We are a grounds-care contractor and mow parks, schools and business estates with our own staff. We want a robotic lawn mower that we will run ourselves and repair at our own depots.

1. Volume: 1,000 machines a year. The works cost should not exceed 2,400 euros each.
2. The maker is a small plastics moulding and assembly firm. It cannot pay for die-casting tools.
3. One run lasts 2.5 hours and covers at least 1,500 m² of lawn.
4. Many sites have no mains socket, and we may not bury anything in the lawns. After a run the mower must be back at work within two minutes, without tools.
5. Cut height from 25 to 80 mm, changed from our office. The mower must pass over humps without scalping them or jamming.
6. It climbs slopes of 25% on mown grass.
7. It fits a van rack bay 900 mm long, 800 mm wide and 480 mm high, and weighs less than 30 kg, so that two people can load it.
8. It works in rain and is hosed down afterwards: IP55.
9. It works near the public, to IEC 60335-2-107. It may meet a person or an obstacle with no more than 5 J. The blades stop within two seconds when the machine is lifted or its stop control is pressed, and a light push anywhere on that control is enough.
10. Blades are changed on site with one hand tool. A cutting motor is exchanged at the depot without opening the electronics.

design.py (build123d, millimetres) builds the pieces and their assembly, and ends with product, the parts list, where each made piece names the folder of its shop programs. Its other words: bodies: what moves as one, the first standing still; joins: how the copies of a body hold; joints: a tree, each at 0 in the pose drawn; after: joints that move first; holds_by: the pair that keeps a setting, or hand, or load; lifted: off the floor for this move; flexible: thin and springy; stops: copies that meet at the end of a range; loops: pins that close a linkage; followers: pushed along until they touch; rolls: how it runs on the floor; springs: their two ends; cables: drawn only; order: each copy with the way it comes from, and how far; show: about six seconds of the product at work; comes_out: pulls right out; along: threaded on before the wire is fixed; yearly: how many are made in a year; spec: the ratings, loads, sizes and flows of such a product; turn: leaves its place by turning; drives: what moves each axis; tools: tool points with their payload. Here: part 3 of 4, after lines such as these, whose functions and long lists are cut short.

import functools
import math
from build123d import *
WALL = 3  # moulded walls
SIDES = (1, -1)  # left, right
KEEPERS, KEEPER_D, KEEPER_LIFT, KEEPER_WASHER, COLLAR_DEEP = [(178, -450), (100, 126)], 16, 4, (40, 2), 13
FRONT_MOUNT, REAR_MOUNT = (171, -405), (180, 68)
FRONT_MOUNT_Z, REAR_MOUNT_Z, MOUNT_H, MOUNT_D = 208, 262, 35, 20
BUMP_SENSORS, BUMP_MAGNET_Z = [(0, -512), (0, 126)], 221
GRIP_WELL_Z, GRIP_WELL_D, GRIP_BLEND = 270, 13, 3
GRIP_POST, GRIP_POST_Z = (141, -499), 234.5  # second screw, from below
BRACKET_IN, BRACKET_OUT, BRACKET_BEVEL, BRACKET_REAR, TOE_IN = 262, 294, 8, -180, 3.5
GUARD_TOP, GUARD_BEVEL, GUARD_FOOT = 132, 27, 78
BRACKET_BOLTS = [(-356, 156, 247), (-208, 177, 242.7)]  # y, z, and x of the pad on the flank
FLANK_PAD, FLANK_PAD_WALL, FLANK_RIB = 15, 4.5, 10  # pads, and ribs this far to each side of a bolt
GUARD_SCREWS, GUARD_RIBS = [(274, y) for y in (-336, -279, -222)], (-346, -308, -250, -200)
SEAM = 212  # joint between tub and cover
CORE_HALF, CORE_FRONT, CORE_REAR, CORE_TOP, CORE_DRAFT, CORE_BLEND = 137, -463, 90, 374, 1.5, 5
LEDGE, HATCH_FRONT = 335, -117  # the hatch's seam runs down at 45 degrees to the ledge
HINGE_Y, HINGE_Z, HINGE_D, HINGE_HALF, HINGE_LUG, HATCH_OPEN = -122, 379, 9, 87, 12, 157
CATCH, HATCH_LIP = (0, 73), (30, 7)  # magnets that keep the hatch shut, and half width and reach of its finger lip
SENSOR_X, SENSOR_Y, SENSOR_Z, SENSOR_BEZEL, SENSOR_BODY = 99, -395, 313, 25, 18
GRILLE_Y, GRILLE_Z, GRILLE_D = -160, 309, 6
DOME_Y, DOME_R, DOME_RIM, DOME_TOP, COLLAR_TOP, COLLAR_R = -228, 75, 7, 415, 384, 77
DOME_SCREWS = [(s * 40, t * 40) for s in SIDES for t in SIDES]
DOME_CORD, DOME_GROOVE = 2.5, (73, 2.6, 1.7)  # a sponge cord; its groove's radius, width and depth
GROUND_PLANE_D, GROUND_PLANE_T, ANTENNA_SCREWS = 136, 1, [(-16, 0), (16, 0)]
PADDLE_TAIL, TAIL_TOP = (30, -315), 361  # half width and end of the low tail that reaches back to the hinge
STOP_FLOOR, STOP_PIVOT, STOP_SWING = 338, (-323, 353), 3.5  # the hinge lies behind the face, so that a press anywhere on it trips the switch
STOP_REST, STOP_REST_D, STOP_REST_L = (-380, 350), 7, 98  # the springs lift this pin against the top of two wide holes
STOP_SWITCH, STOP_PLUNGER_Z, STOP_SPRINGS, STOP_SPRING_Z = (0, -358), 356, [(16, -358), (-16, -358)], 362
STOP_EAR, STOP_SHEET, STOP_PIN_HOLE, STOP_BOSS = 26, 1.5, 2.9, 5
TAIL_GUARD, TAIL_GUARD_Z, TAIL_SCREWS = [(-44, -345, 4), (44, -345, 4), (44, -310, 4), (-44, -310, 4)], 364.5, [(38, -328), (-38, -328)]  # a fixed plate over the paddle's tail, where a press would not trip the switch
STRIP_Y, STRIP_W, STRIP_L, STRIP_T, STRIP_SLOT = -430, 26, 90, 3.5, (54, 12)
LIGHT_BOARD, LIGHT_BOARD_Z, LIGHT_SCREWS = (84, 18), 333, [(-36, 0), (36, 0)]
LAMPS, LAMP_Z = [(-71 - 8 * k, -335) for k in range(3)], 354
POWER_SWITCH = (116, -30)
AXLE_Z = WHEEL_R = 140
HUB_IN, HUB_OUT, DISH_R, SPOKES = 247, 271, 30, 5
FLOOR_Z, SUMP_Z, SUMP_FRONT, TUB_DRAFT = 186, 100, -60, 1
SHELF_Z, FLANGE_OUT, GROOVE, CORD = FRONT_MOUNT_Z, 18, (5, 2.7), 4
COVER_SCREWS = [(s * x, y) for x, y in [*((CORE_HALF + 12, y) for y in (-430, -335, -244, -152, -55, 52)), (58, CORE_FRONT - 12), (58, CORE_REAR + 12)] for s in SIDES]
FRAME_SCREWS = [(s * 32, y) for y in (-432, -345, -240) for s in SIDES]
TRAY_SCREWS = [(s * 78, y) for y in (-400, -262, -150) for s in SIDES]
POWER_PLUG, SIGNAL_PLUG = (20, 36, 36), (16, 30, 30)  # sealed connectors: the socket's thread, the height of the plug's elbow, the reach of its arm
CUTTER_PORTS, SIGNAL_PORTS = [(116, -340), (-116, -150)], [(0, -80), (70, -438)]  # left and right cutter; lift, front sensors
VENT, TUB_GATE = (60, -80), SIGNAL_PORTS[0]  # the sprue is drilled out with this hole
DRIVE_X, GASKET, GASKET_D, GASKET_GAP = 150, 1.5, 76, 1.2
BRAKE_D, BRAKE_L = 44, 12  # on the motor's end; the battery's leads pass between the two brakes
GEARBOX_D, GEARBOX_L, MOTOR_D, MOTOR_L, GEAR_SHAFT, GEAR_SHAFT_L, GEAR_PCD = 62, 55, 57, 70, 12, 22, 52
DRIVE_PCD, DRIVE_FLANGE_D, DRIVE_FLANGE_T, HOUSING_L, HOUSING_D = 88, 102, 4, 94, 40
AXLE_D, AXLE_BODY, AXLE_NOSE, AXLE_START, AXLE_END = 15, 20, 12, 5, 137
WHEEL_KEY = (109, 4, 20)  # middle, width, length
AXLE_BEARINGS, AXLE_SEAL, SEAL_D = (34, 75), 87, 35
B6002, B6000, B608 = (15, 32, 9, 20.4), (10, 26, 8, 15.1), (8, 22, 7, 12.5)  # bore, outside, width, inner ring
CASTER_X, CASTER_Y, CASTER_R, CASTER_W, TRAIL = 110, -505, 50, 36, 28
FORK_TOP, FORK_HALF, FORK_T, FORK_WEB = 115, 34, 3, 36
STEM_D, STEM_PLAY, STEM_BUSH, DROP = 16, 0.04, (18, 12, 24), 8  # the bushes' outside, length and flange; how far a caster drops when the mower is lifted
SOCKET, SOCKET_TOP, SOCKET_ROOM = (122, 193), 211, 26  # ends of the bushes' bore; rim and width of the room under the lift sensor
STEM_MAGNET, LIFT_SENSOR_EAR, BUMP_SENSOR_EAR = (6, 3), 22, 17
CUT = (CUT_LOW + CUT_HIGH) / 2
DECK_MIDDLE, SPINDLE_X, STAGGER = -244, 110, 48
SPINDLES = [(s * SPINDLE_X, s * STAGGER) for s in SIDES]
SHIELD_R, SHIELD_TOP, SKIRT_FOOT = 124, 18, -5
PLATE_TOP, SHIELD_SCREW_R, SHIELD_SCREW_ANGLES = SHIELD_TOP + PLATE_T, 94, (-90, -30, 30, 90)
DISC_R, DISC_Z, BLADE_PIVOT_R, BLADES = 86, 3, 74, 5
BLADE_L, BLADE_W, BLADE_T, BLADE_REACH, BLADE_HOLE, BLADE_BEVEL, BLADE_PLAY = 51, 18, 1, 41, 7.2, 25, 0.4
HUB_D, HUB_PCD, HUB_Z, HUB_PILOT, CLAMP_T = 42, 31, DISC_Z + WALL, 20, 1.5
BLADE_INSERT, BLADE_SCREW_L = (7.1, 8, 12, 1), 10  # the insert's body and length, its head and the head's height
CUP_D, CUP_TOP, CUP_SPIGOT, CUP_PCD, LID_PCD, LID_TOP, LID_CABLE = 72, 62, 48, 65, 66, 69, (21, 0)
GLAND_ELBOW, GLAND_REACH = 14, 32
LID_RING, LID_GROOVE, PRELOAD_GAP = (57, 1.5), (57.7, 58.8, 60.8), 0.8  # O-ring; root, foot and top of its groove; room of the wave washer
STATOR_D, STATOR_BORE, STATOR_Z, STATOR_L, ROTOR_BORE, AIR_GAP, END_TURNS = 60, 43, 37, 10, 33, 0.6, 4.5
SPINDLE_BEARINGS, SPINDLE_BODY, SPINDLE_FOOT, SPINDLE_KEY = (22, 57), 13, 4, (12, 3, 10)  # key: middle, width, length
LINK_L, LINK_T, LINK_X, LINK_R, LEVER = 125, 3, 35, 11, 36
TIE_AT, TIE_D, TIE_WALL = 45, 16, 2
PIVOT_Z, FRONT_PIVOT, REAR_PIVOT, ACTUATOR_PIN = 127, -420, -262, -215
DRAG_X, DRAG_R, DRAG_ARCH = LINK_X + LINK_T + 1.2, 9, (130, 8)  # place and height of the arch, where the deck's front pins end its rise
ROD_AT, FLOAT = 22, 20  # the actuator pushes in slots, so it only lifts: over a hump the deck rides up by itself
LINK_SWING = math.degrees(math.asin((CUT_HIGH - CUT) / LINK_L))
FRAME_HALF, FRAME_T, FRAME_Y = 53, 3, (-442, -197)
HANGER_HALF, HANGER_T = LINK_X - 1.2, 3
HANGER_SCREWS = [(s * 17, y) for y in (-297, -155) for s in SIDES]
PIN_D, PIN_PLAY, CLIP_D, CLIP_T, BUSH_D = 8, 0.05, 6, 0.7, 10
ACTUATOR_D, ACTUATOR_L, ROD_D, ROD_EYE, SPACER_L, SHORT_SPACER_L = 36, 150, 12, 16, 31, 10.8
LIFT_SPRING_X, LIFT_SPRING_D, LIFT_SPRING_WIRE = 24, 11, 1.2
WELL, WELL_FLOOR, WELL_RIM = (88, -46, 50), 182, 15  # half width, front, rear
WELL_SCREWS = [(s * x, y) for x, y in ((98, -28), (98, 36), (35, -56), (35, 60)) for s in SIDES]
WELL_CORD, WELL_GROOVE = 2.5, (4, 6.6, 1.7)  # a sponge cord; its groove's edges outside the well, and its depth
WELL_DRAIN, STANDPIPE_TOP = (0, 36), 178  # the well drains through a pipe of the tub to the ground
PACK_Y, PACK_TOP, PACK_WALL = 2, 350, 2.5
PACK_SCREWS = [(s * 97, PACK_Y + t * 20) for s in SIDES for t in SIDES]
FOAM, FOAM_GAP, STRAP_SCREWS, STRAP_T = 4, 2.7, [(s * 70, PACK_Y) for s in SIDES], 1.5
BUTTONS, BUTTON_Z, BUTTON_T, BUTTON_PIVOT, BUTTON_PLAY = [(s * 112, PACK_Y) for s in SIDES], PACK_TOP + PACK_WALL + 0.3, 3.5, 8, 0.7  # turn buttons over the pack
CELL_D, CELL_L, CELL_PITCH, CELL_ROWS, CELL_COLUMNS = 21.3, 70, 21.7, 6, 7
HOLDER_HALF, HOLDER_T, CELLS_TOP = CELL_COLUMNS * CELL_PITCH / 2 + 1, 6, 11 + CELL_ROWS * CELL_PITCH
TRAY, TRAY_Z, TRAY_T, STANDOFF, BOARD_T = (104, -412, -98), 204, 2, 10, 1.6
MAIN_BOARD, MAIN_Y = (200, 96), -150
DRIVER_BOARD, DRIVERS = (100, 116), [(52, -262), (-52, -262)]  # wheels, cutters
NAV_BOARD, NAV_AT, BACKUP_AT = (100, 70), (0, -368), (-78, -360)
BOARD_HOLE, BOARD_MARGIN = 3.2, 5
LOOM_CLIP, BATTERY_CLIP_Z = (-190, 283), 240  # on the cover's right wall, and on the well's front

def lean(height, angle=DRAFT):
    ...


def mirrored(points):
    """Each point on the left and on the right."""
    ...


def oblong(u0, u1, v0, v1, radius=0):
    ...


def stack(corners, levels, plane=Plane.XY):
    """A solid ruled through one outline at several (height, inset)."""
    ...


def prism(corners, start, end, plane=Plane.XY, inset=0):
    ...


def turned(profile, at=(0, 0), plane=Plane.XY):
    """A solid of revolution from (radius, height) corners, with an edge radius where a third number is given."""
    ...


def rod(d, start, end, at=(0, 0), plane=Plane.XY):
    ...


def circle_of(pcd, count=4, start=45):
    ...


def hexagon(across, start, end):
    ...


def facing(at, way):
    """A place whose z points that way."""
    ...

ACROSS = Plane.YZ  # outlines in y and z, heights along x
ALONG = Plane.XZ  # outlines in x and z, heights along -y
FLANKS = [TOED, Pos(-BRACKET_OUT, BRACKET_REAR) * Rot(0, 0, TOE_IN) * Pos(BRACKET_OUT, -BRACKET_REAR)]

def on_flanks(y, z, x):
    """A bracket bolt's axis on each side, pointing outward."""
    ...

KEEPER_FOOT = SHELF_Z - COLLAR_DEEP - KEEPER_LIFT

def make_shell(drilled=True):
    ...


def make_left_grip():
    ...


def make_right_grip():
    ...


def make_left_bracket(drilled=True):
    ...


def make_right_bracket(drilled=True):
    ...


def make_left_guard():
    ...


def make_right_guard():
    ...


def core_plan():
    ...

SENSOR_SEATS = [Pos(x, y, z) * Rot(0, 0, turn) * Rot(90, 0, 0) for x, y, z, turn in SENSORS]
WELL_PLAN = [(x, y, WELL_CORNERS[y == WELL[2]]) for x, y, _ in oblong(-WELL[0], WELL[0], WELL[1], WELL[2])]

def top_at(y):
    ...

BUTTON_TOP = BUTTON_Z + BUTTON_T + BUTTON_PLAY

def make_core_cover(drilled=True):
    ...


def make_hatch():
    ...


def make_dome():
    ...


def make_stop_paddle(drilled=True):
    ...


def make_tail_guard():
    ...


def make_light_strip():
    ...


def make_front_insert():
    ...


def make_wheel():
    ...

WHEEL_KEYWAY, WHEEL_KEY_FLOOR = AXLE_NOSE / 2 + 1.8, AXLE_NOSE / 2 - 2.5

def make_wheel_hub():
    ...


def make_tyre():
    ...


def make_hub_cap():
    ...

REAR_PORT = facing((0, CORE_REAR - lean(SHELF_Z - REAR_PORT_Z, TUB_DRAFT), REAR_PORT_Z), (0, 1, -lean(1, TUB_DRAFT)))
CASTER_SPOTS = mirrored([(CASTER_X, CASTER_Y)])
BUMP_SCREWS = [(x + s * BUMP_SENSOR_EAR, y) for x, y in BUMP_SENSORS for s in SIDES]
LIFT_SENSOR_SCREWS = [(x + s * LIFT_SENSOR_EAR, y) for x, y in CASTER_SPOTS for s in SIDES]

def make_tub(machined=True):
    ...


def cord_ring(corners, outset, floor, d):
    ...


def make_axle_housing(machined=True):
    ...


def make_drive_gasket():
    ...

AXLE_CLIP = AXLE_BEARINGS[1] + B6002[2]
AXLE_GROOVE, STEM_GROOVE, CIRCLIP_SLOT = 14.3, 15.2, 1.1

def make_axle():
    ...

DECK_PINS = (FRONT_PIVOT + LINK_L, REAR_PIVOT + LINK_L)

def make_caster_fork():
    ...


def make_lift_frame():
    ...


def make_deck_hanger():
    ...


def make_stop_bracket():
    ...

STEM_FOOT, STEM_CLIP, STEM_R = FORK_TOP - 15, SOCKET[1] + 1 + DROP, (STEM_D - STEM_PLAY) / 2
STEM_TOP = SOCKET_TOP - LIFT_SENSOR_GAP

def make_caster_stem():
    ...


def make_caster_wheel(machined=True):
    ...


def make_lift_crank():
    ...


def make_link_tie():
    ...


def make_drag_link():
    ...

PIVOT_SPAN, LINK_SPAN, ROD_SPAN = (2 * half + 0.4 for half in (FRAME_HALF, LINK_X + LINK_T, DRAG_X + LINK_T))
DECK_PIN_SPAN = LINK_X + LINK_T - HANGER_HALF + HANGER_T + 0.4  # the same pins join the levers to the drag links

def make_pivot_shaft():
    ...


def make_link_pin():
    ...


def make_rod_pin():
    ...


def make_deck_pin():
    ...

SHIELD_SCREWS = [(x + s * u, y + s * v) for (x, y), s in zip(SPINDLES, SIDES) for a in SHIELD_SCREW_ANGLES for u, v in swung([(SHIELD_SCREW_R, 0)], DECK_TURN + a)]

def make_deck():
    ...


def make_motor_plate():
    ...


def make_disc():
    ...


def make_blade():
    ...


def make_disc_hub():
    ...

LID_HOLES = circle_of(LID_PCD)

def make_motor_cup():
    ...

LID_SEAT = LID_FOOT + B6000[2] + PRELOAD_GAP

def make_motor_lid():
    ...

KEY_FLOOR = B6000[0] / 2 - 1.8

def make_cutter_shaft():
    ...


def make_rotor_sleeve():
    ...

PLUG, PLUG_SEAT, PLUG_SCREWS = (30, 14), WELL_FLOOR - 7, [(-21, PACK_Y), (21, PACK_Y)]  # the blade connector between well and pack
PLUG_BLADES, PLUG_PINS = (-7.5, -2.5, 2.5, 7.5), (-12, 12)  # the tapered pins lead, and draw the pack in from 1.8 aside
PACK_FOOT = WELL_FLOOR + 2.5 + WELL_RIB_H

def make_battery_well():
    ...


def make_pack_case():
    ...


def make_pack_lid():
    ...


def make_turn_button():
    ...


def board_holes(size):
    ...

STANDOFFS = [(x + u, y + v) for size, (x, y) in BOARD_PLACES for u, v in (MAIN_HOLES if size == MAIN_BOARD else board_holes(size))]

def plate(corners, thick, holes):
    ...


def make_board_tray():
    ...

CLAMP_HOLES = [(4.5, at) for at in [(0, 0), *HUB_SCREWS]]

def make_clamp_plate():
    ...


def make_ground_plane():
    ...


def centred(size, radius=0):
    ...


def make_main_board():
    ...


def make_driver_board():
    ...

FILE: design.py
def make_light_board():
    return plate(centred(LIGHT_BOARD), BOARD_T, [(BOARD_HOLE, at) for at in LIGHT_SCREWS])


# Bought parts, to their catalogue sizes


def revolved(profile, *cuts, plus=()):
    with BuildPart() as part:
        add([turned(profile), *plus])
        if cuts:
            add(list(cuts), mode=Mode.SUBTRACT)
    return part.part


def sleeve(bore, outside, length):
    return revolved(oblong(bore / 2, outside / 2, 0, length))


def blocks(*boxes, plus=(), less=()):
    """A unit drawn from boxes (x0, x1, y0, y1, z0, z1)."""
    with BuildPart() as part:
        add([*(prism(oblong(*box[:4]), *box[4:]) for box in boxes), *plus])
        if less:
            add(list(less), mode=Mode.SUBTRACT)
    return part.part


def shank(d, length):
    return [(0, -length), (0.4 * d, -length), (d / 2, 0.1 * d - length), (d / 2, 0)]


def cross(head, high):
    return [prism(oblong(-a, a, -b, b), 0.45 * high, high) for a, b in ((0.26 * head, 0.06 * head), (0.06 * head, 0.26 * head))]


def tapping_screw(d, length, head, high):
    return revolved([(0, -length), (0.1 * d, -length), (d / 2, 0.8 * d - length), (d / 2, 0), (head / 2, 0), (head / 2, 0.58 * high), (0.32 * head, high), (0, high)], *cross(head, high))


def pan_screw(d, length, head, high):
    return revolved([*shank(d, length), (head / 2, 0), (head / 2, 0.45 * high), (0.29 * head, high), (0, high)], *cross(head, high))


def button_screw(d, length):
    head, high, key = {4: (7.6, 2.2, 2.5), 5: (9.5, 2.75, 3), 6: (10.5, 3.3, 4), 8: (14, 4.4, 5)}[d]
    return revolved([*shank(d, length), (head / 2, 0), (head / 2, 0.15 * high), (0.34 * head, high, 0.9 * high), (0, high)], hexagon(key, 0.35 * high, high))


def cap_screw(d, length):
    head, key = {3: (5.5, 2.5), 6: (10, 5), 8: (13, 6)}[d]
    return revolved([*shank(d, length), (head / 2, 0), (head / 2, 0.9 * d), (0.45 * head, d), (0, d)], hexagon(key, 0.45 * d, d))


def lock_nut(d):
    across, body, high = {5: (8, 4.7, 6.2), 6: (10, 5.2, 7), 8: (13, 6.8, 9.2), 10: (16, 8.4, 11.4)}[d]
    return revolved([(0, body), (0.47 * across, body), (0.4 * across, high), (0, high)], rod(d, 0, high), plus=[hexagon(across, 0, body)])


def panel_nut(d, across, thick):
    return blocks(plus=[hexagon(across, 0, thick)], less=[rod(d, 0, thick)])


def inner_ring(size):
    return sleeve(size[0], size[3], size[2])


def outer_ring(size):
    _, outside, wide, inner = size
    return revolved([(inner / 2 + 0.1, 0.3), (outside / 2 - 2.2, 0.3), (outside / 2 - 2.2, 0), (outside / 2, 0, 0), (outside / 2, wide), (outside / 2 - 2.2, wide), (outside / 2 - 2.2, wide - 0.3), (inner / 2 + 0.1, wide - 0.3)])


def circlip(root, wide, lug_high):
    lugs = [prism(oblong(s * 1.65, s * 4.6, -root / 2 - lug_high + 0.5, -root / 2 + 1), 0, 1) for s in SIDES]
    return revolved(oblong(0, root / 2 + wide, 0, 1), rod(root, 0, 1), prism(oblong(-1.65, 1.65, -20, 0), 0, 1), *(rod(1.5, 0, 1, (s * 3.1, -root / 2 - 1.5)) for s in SIDES), plus=lugs)


def make_e_clip():
    return revolved(oblong(CLIP_D / 2, 6, 0, CLIP_T), prism([(0, -2.6), (7, -2.6), (7, 2.6), (0, 2.6)], 0, CLIP_T))


def flanged_bush(bore, outside, length, flange):
    """Its flange stands on z = 0."""
    return revolved([(bore / 2 + 0.02, -length), (outside / 2 + 0.02, -length), (outside / 2 + 0.02, 0), (flange / 2, 0), (flange / 2, 1), (bore / 2 + 0.02, 1)])


def make_shaft_seal():
    return revolved([(AXLE_D / 2, 0), (SEAL_D / 2 + 0.1, 0), (SEAL_D / 2 + 0.1, 7), (15.8, 7), (15.8, 2), (10, 2), (10, 6), (AXLE_D / 2, 5), (8.6, 2.5)])


def make_gearbox():
    return revolved([(0, -GEARBOX_L), (GEARBOX_D / 2, -GEARBOX_L), (GEARBOX_D / 2, 0), (15.9, 0), (15.9, 3), (0, 3)], rod(GEAR_SHAFT + 0.1, -10, 3), rod(24.1, -10.05, -5.95), *(rod(5, 0, -10, at) for at in circle_of(GEAR_PCD)))


def make_wheel_motor():
    end = -GEARBOX_L - MOTOR_L
    return revolved([(0, end - BRAKE_L), (BRAKE_D / 2, end - BRAKE_L, 1), (BRAKE_D / 2, end), (MOTOR_D / 2 - 2, end, 2), (MOTOR_D / 2 - 2, end + 12), (MOTOR_D / 2, end + 12), (MOTOR_D / 2, -GEARBOX_L), (0, -GEARBOX_L)])


def make_gearbox_shaft():
    key = prism(oblong(GEAR_SHAFT / 2 - 1, GEAR_SHAFT / 2 + 1.5, -1.98, 1.98), AXLE_START + 2, GEAR_SHAFT_L - 2)
    return revolved([(0, -10), (12, -10), (12, -6), (GEAR_SHAFT / 2 - 0.01, -6), (GEAR_SHAFT / 2 - 0.01, GEAR_SHAFT_L - 0.5), (GEAR_SHAFT / 2 - 0.5, GEAR_SHAFT_L), (0, GEAR_SHAFT_L)], plus=[key])


def make_stator():
    return revolved(oblong(STATOR_BORE / 2, STATOR_D / 2, 0, STATOR_L), *(Rot(0, 0, 20 * k) * prism(oblong(20, STATOR_BORE / 2 + 1.2, -0.6, 0.6), 0, STATOR_L) for k in range(18)))


def make_windings():
    coil = oblong(STATOR_BORE / 2 + 1.4, STATOR_D / 2 - 2.3, -3.4, 3.4, 1.5)
    return blocks(plus=[Rot(0, 0, 20 * k + 10) * prism(coil, z, z + END_TURNS) for k in range(18) for z in (-END_TURNS, STATOR_L)])


def make_hall_board():
    z = STATOR_L + END_TURNS
    return revolved(oblong(STATOR_BORE / 2 + 0.4, STATOR_D / 2 - 2.5, z, z + 1.2), prism(oblong(-40, 0, -40, 40), z, z + 2), plus=[Rot(0, 0, a) * prism(oblong(21.7, 22.7, -1.4, 1.4), STATOR_L + 0.2, z + 1) for a in (-12, 0, 12)])


def make_rotor():
    r = STATOR_BORE / 2 - AIR_GAP
    return revolved(oblong(ROTOR_BORE / 2, r, -2, STATOR_L + 2), *(Rot(0, 0, 18 * k) * prism(oblong(r - 2.4, r + 1, -0.25, 0.25), -2, STATOR_L + 2) for k in range(20)))


def parallel_key(wide, long):
    with BuildPart() as key:
        with BuildSketch():
            SlotOverall(long, wide)
        extrude(amount=wide)
        chamfer(key.faces().sort_by(Axis.Z)[0].edges() + key.faces().sort_by(Axis.Z)[-1].edges(), 0.2)
    return key.part


BLADE_SHOULDER = BLADE_T + BLADE_PLAY


def make_blade_screw():
    return revolved([(0, -BLADE_SCREW_L), (2, -BLADE_SCREW_L), (2.5, 0.5 - BLADE_SCREW_L), (2.5, -BLADE_SHOULDER), (3.5, -BLADE_SHOULDER), (3.5, 0), (6.5, 0), (6.5, 1), (4.5, 3), (0, 3)], hexagon(3, 0.6, 3))


def make_blade_insert():
    body, length, head, high = BLADE_INSERT
    return revolved([(2.5, 0), (head / 2, 0), (head / 2, high), (body / 2, high), (body / 2, high + length), (2.5, high + length)])


ROD_Y = FRONT_PIVOT + ROD_AT
ACTUATOR_SPAN = ACTUATOR_PIN - ROD_Y
STROKE = [math.hypot(ACTUATOR_SPAN + s * LEVER * math.sin(math.radians(LINK_SWING)), LEVER * (1 - math.cos(math.radians(LINK_SWING)))) - ACTUATOR_SPAN for s in (-1, 1)]
ACTUATOR_NUT = ACTUATOR_L - 22


def make_actuator():
    half = FRAME_HALF - FRAME_T - SPACER_L - 0.2
    body = [(0, 14), (ACTUATOR_D / 2 - 3, 14), (ACTUATOR_D / 2, 20), (ACTUATOR_D / 2, 110), (13, 116), (13, ACTUATOR_L), (0, ACTUATOR_L)]
    room = [rod(ROD_D + 0.1, ACTUATOR_NUT, ACTUATOR_L), rod(18, ACTUATOR_NUT - 3 + STROKE[0], ACTUATOR_NUT + 3 + STROKE[1]), rod(PIN_D + 0.05, -20, 20, plane=ACROSS)]
    return revolved(body, *room, plus=[prism([(-9, -9, 8.5), (9, -9, 8.5), (9, 20), (-9, 20)], -half, half, ACROSS)])

def make_actuator_rod():
    stem = [(0, ACTUATOR_NUT - 3), (8.95, ACTUATOR_NUT - 3), (8.95, ACTUATOR_NUT + 3), (ROD_D / 2, ACTUATOR_NUT + 3), (ROD_D / 2, ACTUATOR_SPAN - 5), (0, ACTUATOR_SPAN - 5)]
    return revolved(stem, rod(PIN_D + 0.05, -20, 20, (0, ACTUATOR_SPAN), ACROSS), plus=[rod(17, -ROD_EYE / 2, ROD_EYE / 2, (0, ACTUATOR_SPAN), ACROSS)])


SPRING_REACH = (DECK_PINS[1] - ACTUATOR_PIN, -LEVER)
SPRING_SPAN = math.hypot(*SPRING_REACH)


def make_lift_spring():
    """Its eyes lie round a spacer at z = 0 and round the deck's rear pin."""
    wire, outer, start, end = LIFT_SPRING_WIRE, LIFT_SPRING_D / 2, 10, SPRING_SPAN - 7
    eyes = [turned(oblong(r, r + wire, -wire / 2, wire / 2), (0, z), ACROSS) for r, z in ((6, 0), (PIN_D / 2, SPRING_SPAN))]
    ends = [prism(oblong(-wire / 2, wire / 2, -wire / 2, wire / 2), a, b) for a, b in ((6.3, start + wire), (end - wire, SPRING_SPAN - 4.3))]
    return revolved([(0, start), (outer, start), (outer, end), (0, end)], rod(LIFT_SPRING_D - 2 * wire, start + wire, end - wire), plus=eyes + ends)


STOP_SPRING = {"wire": 0.5, "outer": 7.6, "active_coils": 9, "free_length": 31, "fitted_length": STOP_SPRING_Z - STOP_FLOOR - STOP_SHEET}


def make_stop_spring():
    return sleeve(STOP_SPRING["outer"] - 2 * STOP_SPRING["wire"], STOP_SPRING["outer"], STOP_SPRING["fitted_length"])


def make_mount_plate():
    return revolved([(3, 0), (MOUNT_D / 2, 0), (MOUNT_D / 2, 2), (4.5, 2), (4.5, 11), (0, 11), (0, 10), (3, 10)])


def make_mount_rubber():
    half = [(0, 11), (4.5, 11), (4.5, 2), (MOUNT_D / 2, 2), (MOUNT_D / 2, 5), (5, 13)]
    return revolved(half + [(r, MOUNT_H - z) for r, z in half[::-1]])


def make_gland():
    arm = Pos(0, 0, GLAND_ELBOW) * Location(ACROSS)
    return revolved([(0, -8), (6, -8), (6, 0), (6.5, 4), (6.5, GLAND_ELBOW + 6.5, 5), (0, GLAND_ELBOW + 6.5)], rod(7.2, -8, GLAND_ELBOW + 3.6), arm * rod(7.2, 0, GLAND_REACH),
                    plus=[hexagon(15, 0, 4), arm * rod(12, 0, 18), arm * turned([(0, 18), (7.4, 18), (7.4, GLAND_REACH, 4), (0, GLAND_REACH)])])


def panel_socket(size):
    """It goes through the wall from inside; the wall's outer face is z = 0."""
    d = size[0]
    return revolved([(0, -WALL - 9), (d / 2 - 2, -WALL - 9), (d / 2 - 2, -WALL - 4), (d / 2, -WALL - 4), (d / 2, 6), (d / 2 - 2, 6), (d / 2 - 2, 15), (0, 15)], plus=[hexagon(d + 4, -WALL - 4, -WALL)])


def angled_plug(size):
    d, elbow, reach = size
    r = d / 2 - 2
    arm = Pos(0, 0, elbow) * turned([(0, 0), (r - 0.5, 0), (r - 0.5, reach - 10), (r - 2.5, reach), (0, reach)], plane=ACROSS)
    return revolved([(r, 7), (r + 2.5, 7), (r + 2.5, 19), (r, 19), (r, elbow + r, r - 1), (0, elbow + r), (0, 15), (r, 15)], plus=[arm])


def make_cable_clip():
    return blocks((-13, 13, -8, 8, 0, 1.5), (-13, 13, -4, 4, 1.5, 8.5), less=[prism(oblong(-11.5, 11.5, -4, 4), 1.5, 7)])


def make_vent():
    return revolved([(3.5, -8), (6, -8), (6, 0), (7, 4), (8, 4), (8, 8, 2), (0, 8), (0, 5), (3.5, 5)], plus=[hexagon(17, 0, 4) - rod(7, 0, 4)])


def o_ring(bore, cord):
    return Torus((bore + cord) / 2, cord / 2)


def make_strap():
    x, rise = STRAP_SCREWS[0][0], 15
    half = [(x + 10, 0), (x - 9, 0, 6), (x - 27, rise, 14)]
    over = [(x + 10, STRAP_T), (x - 8.5, STRAP_T, 4.5), (x - 26.5, rise + STRAP_T, 15.5)]
    band = half + [(-u, *rest) for u, *rest in half[::-1] + over] + over[::-1]
    return blocks(plus=[prism(band, -10, 10, ALONG)], less=[rod(4.6, 0, STRAP_T, (s * x, 0)) for s in SIDES])


def make_pack_foam():
    return blocks(plus=[prism(WELL_PLAN, -FOAM, 0, inset=-FOAM)], less=[prism(WELL_PLAN, -FOAM, 0)])


SONAR_CAN = SENSOR_BODY / 2 - 1.3


def make_sonar_sleeve():
    r = SENSOR_BODY / 2
    barbs = [corner for z in (-6.5, -4.5, -2.5) for corner in ((r - 0.1, z), (r + 0.3, z + 1.2), (r - 0.1, z + 1.4))]
    return revolved([(SONAR_CAN, -10), (r - 0.6, -10), *barbs, (r - 0.1, 0), (SONAR_CAN, 0)])


def make_sonar():
    r = SENSOR_BEZEL / 2
    return revolved([(0, -22), (SONAR_CAN, -22), (SONAR_CAN, 0), (r, 0), (r, 1.5), (r - 1.5, 3), (8, 3), (8, 2.4), (7, 2.4), (7, 3), (0, 3)])


def make_bump_sensor():
    return blocks((-21, 21, -7, 7, 0, 2), (-12, 12, -7, 7, 2, 9), less=[rod(3.2, 0, 2, (s * BUMP_SENSOR_EAR, 0)) for s in SIDES])


def make_lift_sensor():
    """It is also the cap that keeps rain out of the caster's socket."""
    r, ear = SOCKET_ROOM / 2 + 3.5, LIFT_SENSOR_EAR
    return revolved([(0, 0), (r, 0), (r, 9, 2), (0, 9)], *(rod(3.2, 0, 2, (s * ear, 0)) for s in SIDES), plus=[prism(oblong(-ear - 4, ear + 4, -5, 5, 4), 0, 2)])


def make_stop_switch():
    return revolved([(0, -22), (5, -22), (5, -14), (6, -14), (6, 0), (8, 0), (8, 2), (6.5, 2), (6.5, 9), (0, 9)], rod(6.1, 0, 9), rod(9, 1, 6.5), plus=[prism(oblong(x - 0.3, x + 0.3, y - 1.2, y + 1.2), -28, -22) for x, y in circle_of(7)])


def make_stop_plunger():
    top = STOP_PLUNGER_Z - STOP_FLOOR - STOP_SHEET
    return revolved([(0, 5), (4.4, 5), (4.4, 6.5), (3, 6.5), (3, top, 2.5), (0, top)])


POWER_BARREL = 16  # barrel thread, major diameter
POWER_HEAD = 18  # head diameter
POWER_HEAD_H = 2  # head height
POWER_BUTTON = 12  # button diameter
POWER_RAISE = 0.3  # how far the button stands above the head
POWER_TRAVEL = 2.5  # button travel
POWER_THREAD_L = 15  # threaded length behind the panel's front
POWER_DEPTH = 26  # depth behind the panel's front, without the tabs
POWER_TABS = [[-4.0, 0], [0, 0], [4.0, 0]]  # tabs' places, x and y
POWER_TAB_L = 7  # tab length
POWER_NUT = 18  # nut across flats
POWER_PANEL = 2  # panel thickness for which the nut is drawn


def make_power_body():
    with BuildPart() as body:
        with Locations((0, 0, POWER_HEAD_H / 2)):
            Cylinder(POWER_HEAD / 2, POWER_HEAD_H)
        chamfer(body.edges().sort_by(Axis.Z)[-1], 0.8)
        with Locations((0, 0, -POWER_THREAD_L / 2)):
            Cylinder(POWER_BARREL / 2, POWER_THREAD_L)
        with Locations((0, 0, -POWER_DEPTH / 2)):
            Cylinder(POWER_BARREL / 2 - 1, POWER_DEPTH)  # plastic switch block
        with Locations(*[(x, y, -POWER_DEPTH - POWER_TAB_L / 2) for x, y in POWER_TABS]):
            Box(0.5, 2.8, POWER_TAB_L)
        with Locations(*[Location((x, y, -POWER_DEPTH - POWER_TAB_L + 2), (0, 90, 0)) for x, y in POWER_TABS]):
            Cylinder(0.6, 1, mode=Mode.SUBTRACT)
        with Locations((0, 0, POWER_HEAD_H - 2.6 - POWER_TRAVEL)):
            Cylinder(POWER_BUTTON / 2 + 0.1, 9, align=(Align.CENTER, Align.CENTER, Align.MIN), mode=Mode.SUBTRACT)
    return body.part


def make_power_button():
    with BuildPart() as button:
        with Locations((0, 0, POWER_HEAD_H - 2.5)):
            Cylinder(POWER_BUTTON / 2, 2.5 + POWER_RAISE, align=(Align.CENTER, Align.CENTER, Align.MIN))
        fillet(button.edges().sort_by(Axis.Z)[-1], 0.25)
    return button.part


def make_power_nut():
    with BuildPart() as nut:
        with BuildSketch(Plane.XY.offset(-POWER_PANEL)):
            RegularPolygon(POWER_NUT / 2, 6, major_radius=False)
            Circle(POWER_BARREL / 2 + 0.04, mode=Mode.SUBTRACT)
        extrude(amount=-3)
    return nut.part


def make_lamp():
    return revolved([(0, 0), (2.9, 0), (2.9, 1), (2.5, 1), (2.5, 8.6, 2.4), (0, 8.6)], plus=[prism(oblong(x - 0.25, x + 0.25, -0.25, 0.25), -4, 0) for x in (-1.25, 1.25)])


def make_speaker():
    return revolved([(0, -17), (14.5, -17), (14.5, -9), (22.5, -9), (26, -2), (28.5, -2), (28.5, 0), (25, 0), (8, -6), (0, -4)])


def make_antenna():
    return revolved([(0, 0), (30, 0), (30, 7), (21, 7), (21, 15, 2), (0, 15)], *(rod(3, 0, 7, at) for at in ANTENNA_SCREWS))


def make_well_plug():
    a, b, top = PLUG[0] / 2 - 0.2, PLUG[1] / 2 - 0.2, PACK_FOOT - PLUG_SEAT
    blades = [stack(oblong(x - 0.5, x + 0.5, -4, 4), [(top, 0), (top + 6, 0), (top + 7, 0.35)]) for x in PLUG_BLADES]
    pins = [turned([(0, top), (1.5, top), (1.5, top + 7.5), (0.6, top + 10), (0, top + 10)], (x, 0)) for x in PLUG_PINS]
    return blocks((-26, 26, -b, b, -2, 0), plus=[prism(oblong(-a, a, -b, b, 2), 0, top), *blades, *pins], less=[rod(3.2, -2, 0, (x, 0)) for x, _ in PLUG_SCREWS])


def make_pack_socket():
    a, b = PLUG[0] / 2 - 0.2, PLUG[1] / 2 - 0.2
    slots = [stack(oblong(x - 0.6, x + 0.6, -4.5, 4.5), [(0, -0.8), (1.2, 0), (8, 0)]) for x in PLUG_BLADES]
    funnels = [turned([(0, 0), (2.4, 0), (1.6, 1.2), (1.6, 10.2), (0, 10.2)], (x, 0)) for x in PLUG_PINS]
    return blocks((-19, 19, -10, 10, PACK_WALL, PACK_WALL + 2), plus=[prism(oblong(-a, a, -b, b, 2), 0, 10.7)], less=slots + funnels)


def make_cells():
    half, inner = CELL_COLUMNS * CELL_PITCH / 2, (CELL_L - HOLDER_T) / 2
    spots = [(CELL_PITCH * (i + 0.5) - half, 10 + CELL_PITCH * (j + 0.5)) for i in range(CELL_COLUMNS) for j in range(CELL_ROWS)]
    return blocks(*((-HOLDER_HALF, HOLDER_HALF, s * inner, s * (inner + HOLDER_T), 0, CELLS_TOP) for s in SIDES), plus=[rod(CELL_D, -inner, inner, at, ALONG) for at in spots])


def make_protection_board():
    return blocks((-65, 65, -35, 35, 0, 1.6), (-58, -10, -22, 22, 1.6, 7), (12, 26, -7, 7, 1.6, 3.2), (40, 58, 18, 25, 1.6, 8))


def make_computer():
    a, b = NAV_BOARD[0] / 2, NAV_BOARD[1] / 2
    fins = [(x, x + 1.5, -20, 20, 9, 19) for x in range(-38, 10, 6)]
    units = [(-40, 13, -22, 22, BOARD_T, 9), (18, 40, -22, -5, BOARD_T, 4.5), (17, 42, 0, 24, BOARD_T, 5), (-30, -12, 26, 32, BOARD_T, 9), (4, 12, 26, 32, BOARD_T, 9), (-48, -42, -4, 4, BOARD_T, 9)]
    return blocks((-a, a, -b, b, 0, BOARD_T), *units, *fins, plus=[rod(6, BOARD_T, 9, (45.5, y)) for y in (-12, 12)], less=[rod(BOARD_HOLE, 0, BOARD_T, at) for at in board_holes(NAV_BOARD)])


# Where the copies stand

UP, DOWN, LEFT, RIGHT = (0, 0, 1), (0, 0, -1), (1, 0, 0), (-1, 0, 0)
FLIP = Rot(180, 0, 0)
DRIVES = [Rot(0, 0, a) * Pos(DRIVE_X, 0, AXLE_Z) * Rot(0, 90, 0) for a in (0, 180)]
WHEELS = [drive * Pos(0, 0, -DRIVE_X) for drive in DRIVES]
CASTERS = [Pos(*at) for at in CASTER_SPOTS]
ROLLERS = [caster * facing((0, TRAIL, CASTER_R), LEFT) for caster in CASTERS]
DECK = Pos(0, DECK_MIDDLE, CUT)
CUTTERS = [DECK * Pos(*at) * Rot(0, 0, a) for at, a in zip(SPINDLES, (0, 180))]
BLADE_PLACES = [cutter * Rot(0, 0, 360 * k / BLADES) * Pos(BLADE_PIVOT_R, 0) for cutter in CUTTERS for k in range(BLADES)]
LEVER_Z = PIVOT_Z + LEVER
ACTUATOR = Pos(0, ACTUATOR_PIN, LEVER_Z) * Rot(90, 0, 0)
LIFT_SPRINGS = [Pos(s * LIFT_SPRING_X, ACTUATOR_PIN, LEVER_Z) * Rot(-math.degrees(math.atan2(*SPRING_REACH)), 0, 0) for s in SIDES]
PIVOT_SHAFTS = [facing((0, y, z), LEFT) for y, z in ((FRONT_PIVOT, PIVOT_Z), (REAR_PIVOT, PIVOT_Z), (ACTUATOR_PIN, LEVER_Z))]
LINK_PIN, ROD_PIN = facing((0, DECK_PINS[1], PIVOT_Z), LEFT), facing((0, ROD_Y, LEVER_Z), LEFT)
SHORT_PINS = [facing((s * (LINK_X + LINK_T + 0.2 - DECK_PIN_SPAN / 2), DECK_PINS[0], PIVOT_Z), LEFT) for s in SIDES]
LEVER_PINS = [facing((s * (LINK_X - 0.2 + DECK_PIN_SPAN / 2), y, LEVER_Z), LEFT) for y in (FRONT_PIVOT, REAR_PIVOT) for s in SIDES]
KEEPER_FEET = [Pos(x, y, KEEPER_FOOT) * FLIP for x, y in mirrored(KEEPERS)]
POWER_PORTS = [Pos(*at, FLOOR_Z) * Rot(0, 0, a) * FLIP for at, a in zip(CUTTER_PORTS, (0, 180))]  # a port's x is the way in which its plug's lead leaves
SMALL_PORTS = [*(Pos(*at, FLOOR_Z) * Rot(0, 0, -90) * FLIP for at in SIGNAL_PORTS), Location(Plane(REAR_PORT.position, LEFT, Plane(REAR_PORT).z_dir))]
MOUNTS = [Pos(x, y, z) for at, z in ((FRONT_MOUNT, FRONT_MOUNT_Z), (REAR_MOUNT, REAR_MOUNT_Z)) for x, y in mirrored([at])]
BOARD_Z, WASHER, PAD_T = TRAY_Z + STANDOFF, 1.6, 1
STRIP = Pos(0, STRIP_Y, top_at(STRIP_Y)) * Rot(math.degrees(math.atan(top_at(1) - top_at(0))), 0, 0)
STOP = Pos(*STOP_SWITCH, STOP_FLOOR + STOP_SHEET)
PACK = Pos(0, PACK_Y, PACK_FOOT)
TURN_BUTTONS = [Pos(*at, BUTTON_Z) * Rot(0, 0, a) for at, a in zip(BUTTONS, (180, 0))]
STRAP_Z, WHEEL_WASHER, SEAL_WASHER, SMALL_WASHER, PENNY, DRAIN_FOAM = PACK_TOP + PACK_WALL + STRAP_T, 2.5, 1, 0.8, 1.2, 6


def over(points, z, turn=Location()):
    return [Pos(x, y, z) * turn for x, y in points]


def each(places, spots, turn=Location()):
    return [place * Pos(*at) * turn for place in places for at in spots]


def pair(x, y, z, way=1):
    """On the left and on the right, pointing outward, or inward for way = -1."""
    return [facing((s * x, y, z), (s * way, 0, 0)) for s in SIDES]


def inner_wall(side, y, z):
    return facing((side * (CORE_HALF - WALL - lean(z - SEAM, CORE_DRAFT)), y, z), (side, 0, lean(1, CORE_DRAFT)))


CLIPS = [Location(Plane(inner_wall(-1, *LOOM_CLIP).position, (lean(1, CORE_DRAFT), 0, 1), (1, 0, -lean(1, CORE_DRAFT)))),
         Location(Plane((0, WELL[1] - 2.5 + lean(LEDGE - BATTERY_CLIP_Z, 1), BATTERY_CLIP_Z), LEFT, (0, -1, -lean(1, 1))))]

# Fasteners and other small parts, by where they serve
SMALL = {
    "Housing screw": {"cover": over(COVER_SCREWS, SEAM + WALL), "frame": over(FRAME_SCREWS, FLOOR_Z - FRAME_T, FLIP), "tray": over(TRAY_SCREWS, TRAY_Z + TRAY_T), "well": over(WELL_SCREWS, LEDGE + WALL),
                      "dome": over([(x, DOME_Y + y) for x, y in DOME_SCREWS], COLLAR_TOP - WALL, FLIP), "shield": each([DECK], [(*at, PLATE_TOP) for at in SHIELD_SCREWS]), "grips": over(mirrored([GRIP_POST]), GRIP_POST_Z - WALL, FLIP),
                      "buttons": over(BUTTONS, BUTTON_TOP + PENNY), "strap": over(STRAP_SCREWS, STRAP_Z + SMALL_WASHER)},
    "Small screw": {"light": over([(x, STRIP_Y + y) for x, y in LIGHT_SCREWS], LIGHT_BOARD_Z, FLIP), "sensors": over(BUMP_SCREWS, SHELF_Z + 2), "casters": over(LIFT_SENSOR_SCREWS, SOCKET_TOP + 2),
                    "plug": over(PLUG_SCREWS, PLUG_SEAT - 2, FLIP), "pack": over(PACK_SCREWS, PACK_TOP + PACK_WALL), "tail": over(TAIL_SCREWS, TAIL_GUARD_Z + STOP_SHEET)},
    "Board screw": {"boards": over(STANDOFFS, BOARD_Z + BOARD_T), "antenna": over([(x, DOME_Y + y) for x, y in ANTENNA_SCREWS], COLLAR_TOP, FLIP)},
    "Screw M4x12": {"cups": each(CUTTERS, [(*at, SHIELD_TOP) for at in circle_of(CUP_PCD)], FLIP)},
    "Washer M4": {"strap": over(STRAP_SCREWS, STRAP_Z)},
    "Screw M4x10": {"discs": each(CUTTERS, [(*at, DISC_Z - CLAMP_T) for _, at in CLAMP_HOLES], FLIP)},
    "Screw M5x12": {"gearboxes": each(DRIVES, [(*at, DRIVE_FLANGE_T + SEAL_WASHER) for at in circle_of(GEAR_PCD)]), "drives": each(DRIVES, [(*at, DRIVE_FLANGE_T) for at in circle_of(DRIVE_PCD)])},
    "Screw M5x16": {"guards": [flank * Pos(s * x, y, GUARD_TOP - WALL) * FLIP for flank, s in zip(FLANKS, SIDES) for x, y in GUARD_SCREWS], "hanger": over(HANGER_SCREWS, CUT + SHIELD_TOP, FLIP)},
    "Screw M6x12": {"feet": each(MOUNTS, [(0, 0, -WALL - WASHER)], FLIP), "shell": each(MOUNTS[2:], [(0, 0, MOUNT_H + WALL + WASHER)])},
    "Washer M6": {"feet": each(MOUNTS, [(0, 0, -WALL)], FLIP), "shell": each(MOUNTS[2:], [(0, 0, MOUNT_H + WALL)]) + over(mirrored([FRONT_MOUNT]), GRIP_WELL_Z),
                  "brackets": [on_flanks(y, z, x - FLANK_PAD_WALL)[k] * FLIP for k in range(2) for y, z, x in BRACKET_BOLTS]},
    "Nut M5": {"hanger": over(HANGER_SCREWS, CUT + PLATE_TOP + HANGER_T), "guards": [flank * Pos(s * x, y, GUARD_TOP + WALL + 0.17) for flank, s in zip(FLANKS, SIDES) for x, y in GUARD_SCREWS]},
    "Nut M8": {"stems": each(CASTERS, [(0, 0, FORK_TOP - FORK_T)], FLIP), "rollers": each(ROLLERS, [(0, 0, -FORK_HALF)], FLIP)},
    "Bush": {"pivots": [place for y in (FRONT_PIVOT, REAR_PIVOT) for place in pair(LINK_X + LINK_T, y, PIVOT_Z)], "deck": [place for y in DECK_PINS for place in pair(LINK_X, y, PIVOT_Z, -1)],
             "levers": [place for y in (FRONT_PIVOT, REAR_PIVOT) for place in pair(LINK_X + LINK_T, y, LEVER_Z)]},
    "E-clip": {name: [pin * turn * Pos(0, 0, span / 2 + 0.05) for pin in pins for turn in (Location(), FLIP)]
               for name, pins, span in (("pivots", PIVOT_SHAFTS, PIVOT_SPAN), ("links", [LINK_PIN], LINK_SPAN), ("rod", [ROD_PIN], ROD_SPAN), ("deck", SHORT_PINS, DECK_PIN_SPAN), ("levers", LEVER_PINS, DECK_PIN_SPAN))},
    "Long spacer": {"rod": pair(ROD_EYE / 2 + 0.1, ROD_Y, LEVER_Z), "actuator": pair(FRAME_HALF - FRAME_T - 0.1, ACTUATOR_PIN, LEVER_Z, -1)},
    "Catch magnet": {"cover": over([CATCH], LEDGE - 3), "hatch": over([CATCH], LEDGE)},
}


def places(piece):
    return [place for group in SMALL[piece].values() for place in group]


def named(piece, where, k=0, of=1):
    """The copies of a small part that serve there, or the k-th share of them."""
    groups = list(SMALL[piece])
    first = sum(len(SMALL[piece][g]) for g in groups[: groups.index(where)])
    count = len(SMALL[piece][where]) // of
    return [f"{piece}-{first + k * count + n + 1}" for n in range(count)]


def copies(piece, count, k=0):
    """The k-th run of count copies."""
    return [f"{piece}-{k * count + n + 1}" for n in range(count)]


def one(k, *pieces):
    return [f"{piece}-{k + 1}" for piece in pieces]


def at_each(where, piece):
    return [place * piece for place in where]


if __name__ == "__main__":
    assembly = Compound(children=[
        Location() * make_tub(),  # Tub-1
        Location() * make_core_cover(),  # Core cover-1
        Location() * cord_ring(core_plan(), GROOVE[0] / 2, SEAM - GROOVE[1], CORD),  # Cord seal-1
        Location() * make_shell(),  # Shell-1
        Location() * make_left_grip(),  # Left grip-1
        Location() * make_right_grip(),  # Right grip-1
        FLANKS[0] * make_left_bracket(),  # Left bracket-1
        FLANKS[1] * make_right_bracket(),  # Right bracket-1
        FLANKS[0] * make_left_guard(),  # Left guard-1
        FLANKS[1] * make_right_guard(),  # Right guard-1
        *at_each([place for y, z, _ in BRACKET_BOLTS for place in on_flanks(y, z, BRACKET_OUT)], cap_screw(6, 65)),  # Bracket bolt
        *at_each([place * FLIP for y, z, x in BRACKET_BOLTS for place in on_flanks(y, z, x - FLANK_PAD_WALL - WASHER)], lock_nut(6)),  # Nut M6
        *at_each(places("Screw M5x16"), button_screw(5, 16)),  # Screw M5x16
        *at_each(MOUNTS, make_mount_plate()),  # Mount foot
        *at_each(MOUNTS, make_mount_rubber()),  # Mount rubber
        *at_each(each(MOUNTS, [(0, 0, MOUNT_H)], FLIP), make_mount_plate()),  # Mount head
        *at_each(over(mirrored([FRONT_MOUNT]), GRIP_WELL_Z + WASHER), button_screw(6, 35)),  # Screw M6x35
        *at_each(KEEPER_FEET, revolved(oblong(4, 4.5, -10, 0))),  # Keeper insert
        *at_each(KEEPER_FEET, sleeve(8.4, *KEEPER_WASHER)),  # Keeper washer
        *at_each(each(KEEPER_FEET, [(0, 0, KEEPER_WASHER[1])]), button_screw(8, 12)),  # Screw M8x12
        *at_each(over(BUMP_SENSORS, SHELF_Z), make_bump_sensor()),  # Bump sensor
        *at_each(over(BUMP_SENSORS, BUMP_MAGNET_Z), sleeve(0, 10, 5)),  # Bump magnet
        Location() * make_hatch(),  # Hatch-1
        *at_each(pair(HINGE_HALF + HINGE_LUG - 1, HINGE_Y, HINGE_Z, -1), sleeve(0, 3, 20)),  # Hatch pin
        Pos(0, DOME_Y) * make_dome(),  # Dome-1
        Pos(0, DOME_Y, COLLAR_TOP - DOME_GROOVE[2] + DOME_CORD / 2) * Torus(DOME_GROOVE[0], DOME_CORD / 2),  # Dome seal-1
        Pos(0, DOME_Y, COLLAR_TOP) * make_ground_plane(),  # Ground plane-1
        Pos(0, DOME_Y, COLLAR_TOP + GROUND_PLANE_T) * make_antenna(),  # Satellite antenna-1
        inner_wall(-1, GRILLE_Y, GRILLE_Z) * blocks((-14, 14, -14, 14, -2, 0)),  # Cellular antenna-1
        inner_wall(1, GRILLE_Y, GRILLE_Z) * make_speaker(),  # Loudspeaker-1
        *at_each(SENSOR_SEATS, make_sonar()),  # Ultrasonic sensor
        *at_each(SENSOR_SEATS, make_sonar_sleeve()),  # Sensor sleeve
        Location() * make_front_insert(),  # Front insert-1
        STRIP * make_light_strip(),  # Light strip-1
        Pos(0, STRIP_Y, LIGHT_BOARD_Z) * make_light_board(),  # Light board-1
        *at_each(over(LAMPS, LAMP_Z), make_lamp()),  # Lamp
        Location() * make_stop_paddle(),  # Stop paddle-1
        facing((-PADDLE_TAIL[0], *STOP_PIVOT), LEFT) * sleeve(0, 3, 2 * PADDLE_TAIL[0]),  # Paddle pin-1
        facing((-STOP_REST_L / 2, *STOP_REST), LEFT) * sleeve(0, 3, STOP_REST_L),  # Rest pin-1
        Pos(0, 0, STOP_FLOOR) * make_stop_bracket(),  # Stop bracket-1
        Pos(0, 0, TAIL_GUARD_Z) * make_tail_guard(),  # Tail guard-1
        *at_each(over(STOP_SPRINGS, STOP_FLOOR + STOP_SHEET), make_stop_spring()),  # Stop spring
        STOP * make_stop_switch(),  # Stop switch-1
        STOP * make_stop_plunger(),  # Stop plunger-1
        Pos(*STOP_SWITCH, STOP_FLOOR - 1) * o_ring(12, 1.5),  # Switch seal-1
        Pos(*STOP_SWITCH, STOP_FLOOR - STOP_BOSS) * FLIP * panel_nut(12, 14, 3),  # Stop switch nut-1
        Pos(*POWER_SWITCH, LEDGE) * make_power_body(),  # Power switch-1
        Pos(*POWER_SWITCH, LEDGE) * make_power_button(),  # Power button-1
        Pos(*POWER_SWITCH, LEDGE - WALL + POWER_PANEL) * make_power_nut(),  # Power switch nut-1
        Location() * make_battery_well(),  # Battery well-1
        Location() * cord_ring(WELL_PLAN, sum(WELL_GROOVE[:2]) / 2, LEDGE - WELL_GROOVE[2], WELL_CORD),  # Well seal-1
        *at_each(TURN_BUTTONS, make_turn_button()),  # Turn button
        *at_each(over(BUTTONS, BUTTON_Z + BUTTON_T), sleeve(8.4, 14, BUTTON_PLAY)),  # Wave washer
        *at_each(over(BUTTONS, BUTTON_TOP), sleeve(4.3, 16, PENNY)),  # Button washer
        Pos(0, PACK_Y, PLUG_SEAT) * make_well_plug(),  # Well plug-1
        Pos(*WELL_DRAIN, WELL_FLOOR - DRAIN_FOAM) * sleeve(7, 15, DRAIN_FOAM),  # Drain seal-1
        *at_each(CLIPS, make_cable_clip()),  # Cable clip
        Location() * make_pack_case(),  # Pack case-1
        Location() * make_pack_lid(),  # Pack lid-1
        Pos(0, PACK_Y, PACK_TOP + PACK_WALL) * make_strap(),  # Pack strap-1
        Pos(0, 0, PACK_TOP - PACK_WALL) * make_pack_foam(),  # Pack foam-1
        PACK * make_pack_socket(),  # Pack socket-1
        PACK * Pos(0, 0, PACK_WALL) * make_cells(),  # Cell block-1
        PACK * Pos(0, 0, PACK_WALL + CELLS_TOP) * make_protection_board(),  # Protection board-1
        Pos(0, 0, TRAY_Z) * make_board_tray(),  # Board tray-1
        *at_each(over(STANDOFFS, TRAY_Z), sleeve(3, 4.2, STANDOFF)),  # Standoff
        Pos(0, MAIN_Y, BOARD_Z) * make_main_board(),  # Main board-1
        *at_each(over(DRIVERS, BOARD_Z), make_driver_board()),  # Driver board
        Pos(*NAV_AT, BOARD_Z) * make_computer(),  # Navigation computer-1
        Pos(*BACKUP_AT, TRAY_Z + TRAY_T) * blocks((-18, 18, -26, 26, 0, PAD_T)),  # Cell pad-1
        Pos(*BACKUP_AT, TRAY_Z + TRAY_T + PAD_T) * blocks((-17, 17, -25, 25, 0, 10)),  # Backup cell-1
        *at_each(each(CUTTERS, [(*LID_CABLE, LID_TOP)]), make_gland()),  # Cable gland
        *at_each(POWER_PORTS, panel_socket(POWER_PLUG)),  # Cutter socket
        *at_each(POWER_PORTS, panel_nut(POWER_PLUG[0], 24, 4)),  # Cutter socket nut
        *at_each(POWER_PORTS, angled_plug(POWER_PLUG)),  # Cutter plug
        *at_each(SMALL_PORTS, panel_socket(SIGNAL_PLUG)),  # Signal socket
        *at_each(SMALL_PORTS, panel_nut(SIGNAL_PLUG[0], 19, 3)),  # Signal socket nut
        *at_each(SMALL_PORTS, angled_plug(SIGNAL_PLUG)),  # Signal plug
        Pos(*VENT, FLOOR_Z) * FLIP * make_vent(),  # Vent-1
        Pos(*VENT, FLOOR_Z + WALL) * panel_nut(12, 18, 5),  # Gland nut-1
        *at_each(DRIVES, make_axle_housing()),  # Axle housing
        *at_each(each(DRIVES, [(0, 0, -(GASKET + GASKET_GAP) / 2)]), make_drive_gasket()),  # Drive gasket
        *at_each(each(DRIVES, [(*at, DRIVE_FLANGE_T) for at in circle_of(GEAR_PCD)]), sleeve(5.1, 9, SEAL_WASHER)),  # Bonded seal
        *at_each(each(DRIVES, [(*at, -GASKET_GAP) for at in circle_of(DRIVE_PCD)]), revolved(oblong(2.5, 3, -8, 0))),  # Insert
        *at_each(DRIVES, make_gearbox()),  # Wheel gearbox
        *at_each(DRIVES, make_wheel_motor()),  # Wheel motor
        *at_each(DRIVES, make_gearbox_shaft()),  # Gearbox shaft
        *at_each(DRIVES, make_axle()),  # Axle
        *at_each(each(DRIVES, [(0, 0, z) for z in AXLE_BEARINGS]), inner_ring(B6002)),  # Axle bearing inner
        *at_each(each(DRIVES, [(0, 0, z) for z in AXLE_BEARINGS]), outer_ring(B6002)),  # Axle bearing outer
        *at_each(each(DRIVES, [(0, 0, AXLE_CLIP + 0.05)]), circlip(AXLE_GROOVE, 1.9, 3.6)),  # Axle circlip
        *at_each(each(DRIVES, [(0, 0, AXLE_SEAL + 7)], FLIP), make_shaft_seal()),  # Axle seal
        *at_each(each(DRIVES, [(WHEEL_KEY_FLOOR, 0, WHEEL_KEY[0])], Rot(0, 90, 0)), parallel_key(*WHEEL_KEY[1:])),  # Wheel key
        *at_each(WHEELS, make_wheel_hub()),  # Wheel hub
        *at_each(WHEELS, make_wheel()),  # Wheel
        *at_each(WHEELS, make_tyre()),  # Tyre
        *at_each(each(WHEELS, [(0, 0, HUB_OUT)]), sleeve(10.5, 30, WHEEL_WASHER)),  # Wheel washer
        *at_each(each(WHEELS, [(0, 0, HUB_OUT + WHEEL_WASHER)]), lock_nut(10)),  # Wheel nut
        *at_each(WHEELS, make_hub_cap()),  # Hub cap
        *at_each(CASTERS, make_caster_stem()),  # Caster stem

        *at_each([caster * Pos(0, 0, z) * turn for caster in CASTERS for z, turn in zip(SOCKET, (FLIP, Location()))], flanged_bush(STEM_D, *STEM_BUSH)),  # Stem bush
        *at_each(each(CASTERS, [(0, 0, STEM_TOP - STEM_MAGNET[1])]), sleeve(0, *STEM_MAGNET)),  # Stem magnet
        *at_each(each(CASTERS, [(0, 0, SOCKET_TOP)]), make_lift_sensor()),  # Lift sensor
        *at_each(each(CASTERS, [(0, 0, STEM_CLIP + 0.05)]), circlip(STEM_GROOVE, 2.2, 3.7)),  # Stem circlip
        *at_each(each(CASTERS, [(0, 0, FORK_TOP)], Rot(0, 180, 0)), make_caster_fork()),  # Caster fork
        *at_each(ROLLERS, make_caster_wheel()),  # Caster wheel
        *at_each(each(ROLLERS, [(0, 0, z) for z in (CASTER_W / 2 - B608[2], -CASTER_W / 2)]), inner_ring(B608)),  # Caster bearing inner
        *at_each(each(ROLLERS, [(0, 0, z) for z in (CASTER_W / 2 - B608[2], -CASTER_W / 2)]), outer_ring(B608)),  # Caster bearing outer
        *at_each(each(ROLLERS, [(0, 0, B608[2] - CASTER_W / 2)]), sleeve(8.2, 12, CASTER_W - 2 * B608[2])),  # Bearing spacer
        *at_each(each(ROLLERS, [(0, 0, z) for z in (CASTER_W / 2, FORK_T - FORK_HALF)]), sleeve(8.2, 12, FORK_HALF - FORK_T - CASTER_W / 2)),  # Fork spacer
        *at_each(each(ROLLERS, [(0, 0, FORK_HALF)]), cap_screw(8, 80)),  # Caster axle
        Pos(0, 0, FLOOR_Z) * Rot(0, 180, 0) * make_lift_frame(),  # Lift frame-1
        *at_each([Pos(x, y, PIVOT_Z) * Location(ACROSS) for y in (FRONT_PIVOT, REAR_PIVOT) for x in (LINK_X, -LINK_X - LINK_T)], make_lift_crank()),  # Lift crank
        *at_each([Pos(x, FRONT_PIVOT, LEVER_Z) * Location(ACROSS) for x in (DRAG_X, -DRAG_X - LINK_T)], make_drag_link()),  # Drag link
        *at_each([facing((0, y + TIE_AT, PIVOT_Z), LEFT) for y in (FRONT_PIVOT, REAR_PIVOT)], make_link_tie()),  # Link tie
        *at_each(PIVOT_SHAFTS, make_pivot_shaft()),  # Pivot shaft
        LINK_PIN * make_link_pin(),  # Link pin-1
        ROD_PIN * make_rod_pin(),  # Rod pin-1
        *at_each(SHORT_PINS + LEVER_PINS, make_deck_pin()),  # Deck pin
        *at_each([place for y in (FRONT_PIVOT, REAR_PIVOT) for place in pair(FRAME_HALF - FRAME_T - 0.1, y, PIVOT_Z, -1)], sleeve(8.2, 14, SHORT_SPACER_L)),  # Short spacer
        ACTUATOR * make_actuator(),  # Lift actuator-1
        ACTUATOR * make_actuator_rod(),  # Actuator rod-1
        *at_each(LIFT_SPRINGS, make_lift_spring()),  # Lift spring
        DECK * make_deck(),  # Deck-1
        DECK * Pos(0, 0, SHIELD_TOP) * make_motor_plate(),  # Motor plate-1
        Pos(0, 0, CUT + PLATE_TOP) * make_deck_hanger(),  # Deck hanger-1
        *at_each(CUTTERS, make_motor_cup()),  # Motor cup
        *at_each(CUTTERS, make_motor_lid()),  # Motor lid
        *at_each(each(CUTTERS, [(*at, LID_TOP) for at in LID_HOLES]), cap_screw(3, 16)),  # Lid screw
        *at_each(each(CUTTERS, [(0, 0, sum(LID_GROOVE[1:]) / 2)]), o_ring(*LID_RING)),  # Lid seal
        *at_each(each(CUTTERS, [(0, 0, LID_SEAT - PRELOAD_GAP)]), sleeve(21, 25.5, PRELOAD_GAP)),  # Preload washer
        *at_each(each(CUTTERS, [(0, 0, STATOR_Z)]), make_stator()),  # Cutter stator
        *at_each(each(CUTTERS, [(0, 0, STATOR_Z)]), make_windings()),  # Cutter windings
        *at_each(each(CUTTERS, [(0, 0, STATOR_Z)]), make_hall_board()),  # Cutter Hall board
        *at_each(each(CUTTERS, [(0, 0, STATOR_Z)]), make_rotor()),  # Cutter rotor
        *at_each(CUTTERS, make_rotor_sleeve()),  # Rotor sleeve
        *at_each(CUTTERS, make_cutter_shaft()),  # Cutter shaft
        *at_each(each(CUTTERS, [(0, 0, z) for z in SPINDLE_BEARINGS]), inner_ring(B6000)),  # Cutter bearing inner
        *at_each(each(CUTTERS, [(0, 0, z) for z in SPINDLE_BEARINGS]), outer_ring(B6000)),  # Cutter bearing outer
        *at_each(each(CUTTERS, [(KEY_FLOOR, 0, SPINDLE_KEY[0])], Rot(0, 90, 0)), parallel_key(*SPINDLE_KEY[1:])),  # Key
        *at_each(CUTTERS, make_disc_hub()),  # Disc hub
        *at_each(each(CUTTERS, [(0, 0, DISC_Z - CLAMP_T)]), make_clamp_plate()),  # Clamp plate
        *at_each(CUTTERS, make_disc()),  # Disc
        *at_each(each(BLADE_PLACES, [(0, 0, BLADE_SHOULDER)]), make_blade_insert()),  # Blade insert
        *at_each(BLADE_PLACES, make_blade()),  # Blade
        *at_each(each(BLADE_PLACES, [(0, 0, 0)], FLIP), make_blade_screw()),  # Blade screw
        *at_each(places("Housing screw"), tapping_screw(4.2, 13, 8, 3.5)),  # Housing screw
        *at_each(places("Small screw"), tapping_screw(2.9, 9.5, 5.5, 2.4)),  # Small screw
        *at_each(places("Board screw"), pan_screw(3, 6, 5.6, 2.4)),  # Board screw
        *at_each(places("Screw M4x10"), button_screw(4, 10)),  # Screw M4x10
        *at_each(places("Screw M4x12"), button_screw(4, 12)),  # Screw M4x12
        *at_each(places("Screw M5x12"), button_screw(5, 12)),  # Screw M5x12
        *at_each(places("Screw M6x12"), button_screw(6, 12)),  # Screw M6x12
        *at_each(places("Nut M5"), lock_nut(5)),  # Nut M5
        *at_each(places("Nut M8"), lock_nut(8)),  # Nut M8
        *at_each(places("Bush"), flanged_bush(PIN_D, BUSH_D, LINK_T, 15)),  # Bush
        *at_each(places("E-clip"), make_e_clip()),  # E-clip
        *at_each(places("Long spacer"), sleeve(8.2, 12, SPACER_L)),  # Long spacer
        *at_each(places("Washer M4"), sleeve(4.3, 9, SMALL_WASHER)),  # Washer M4
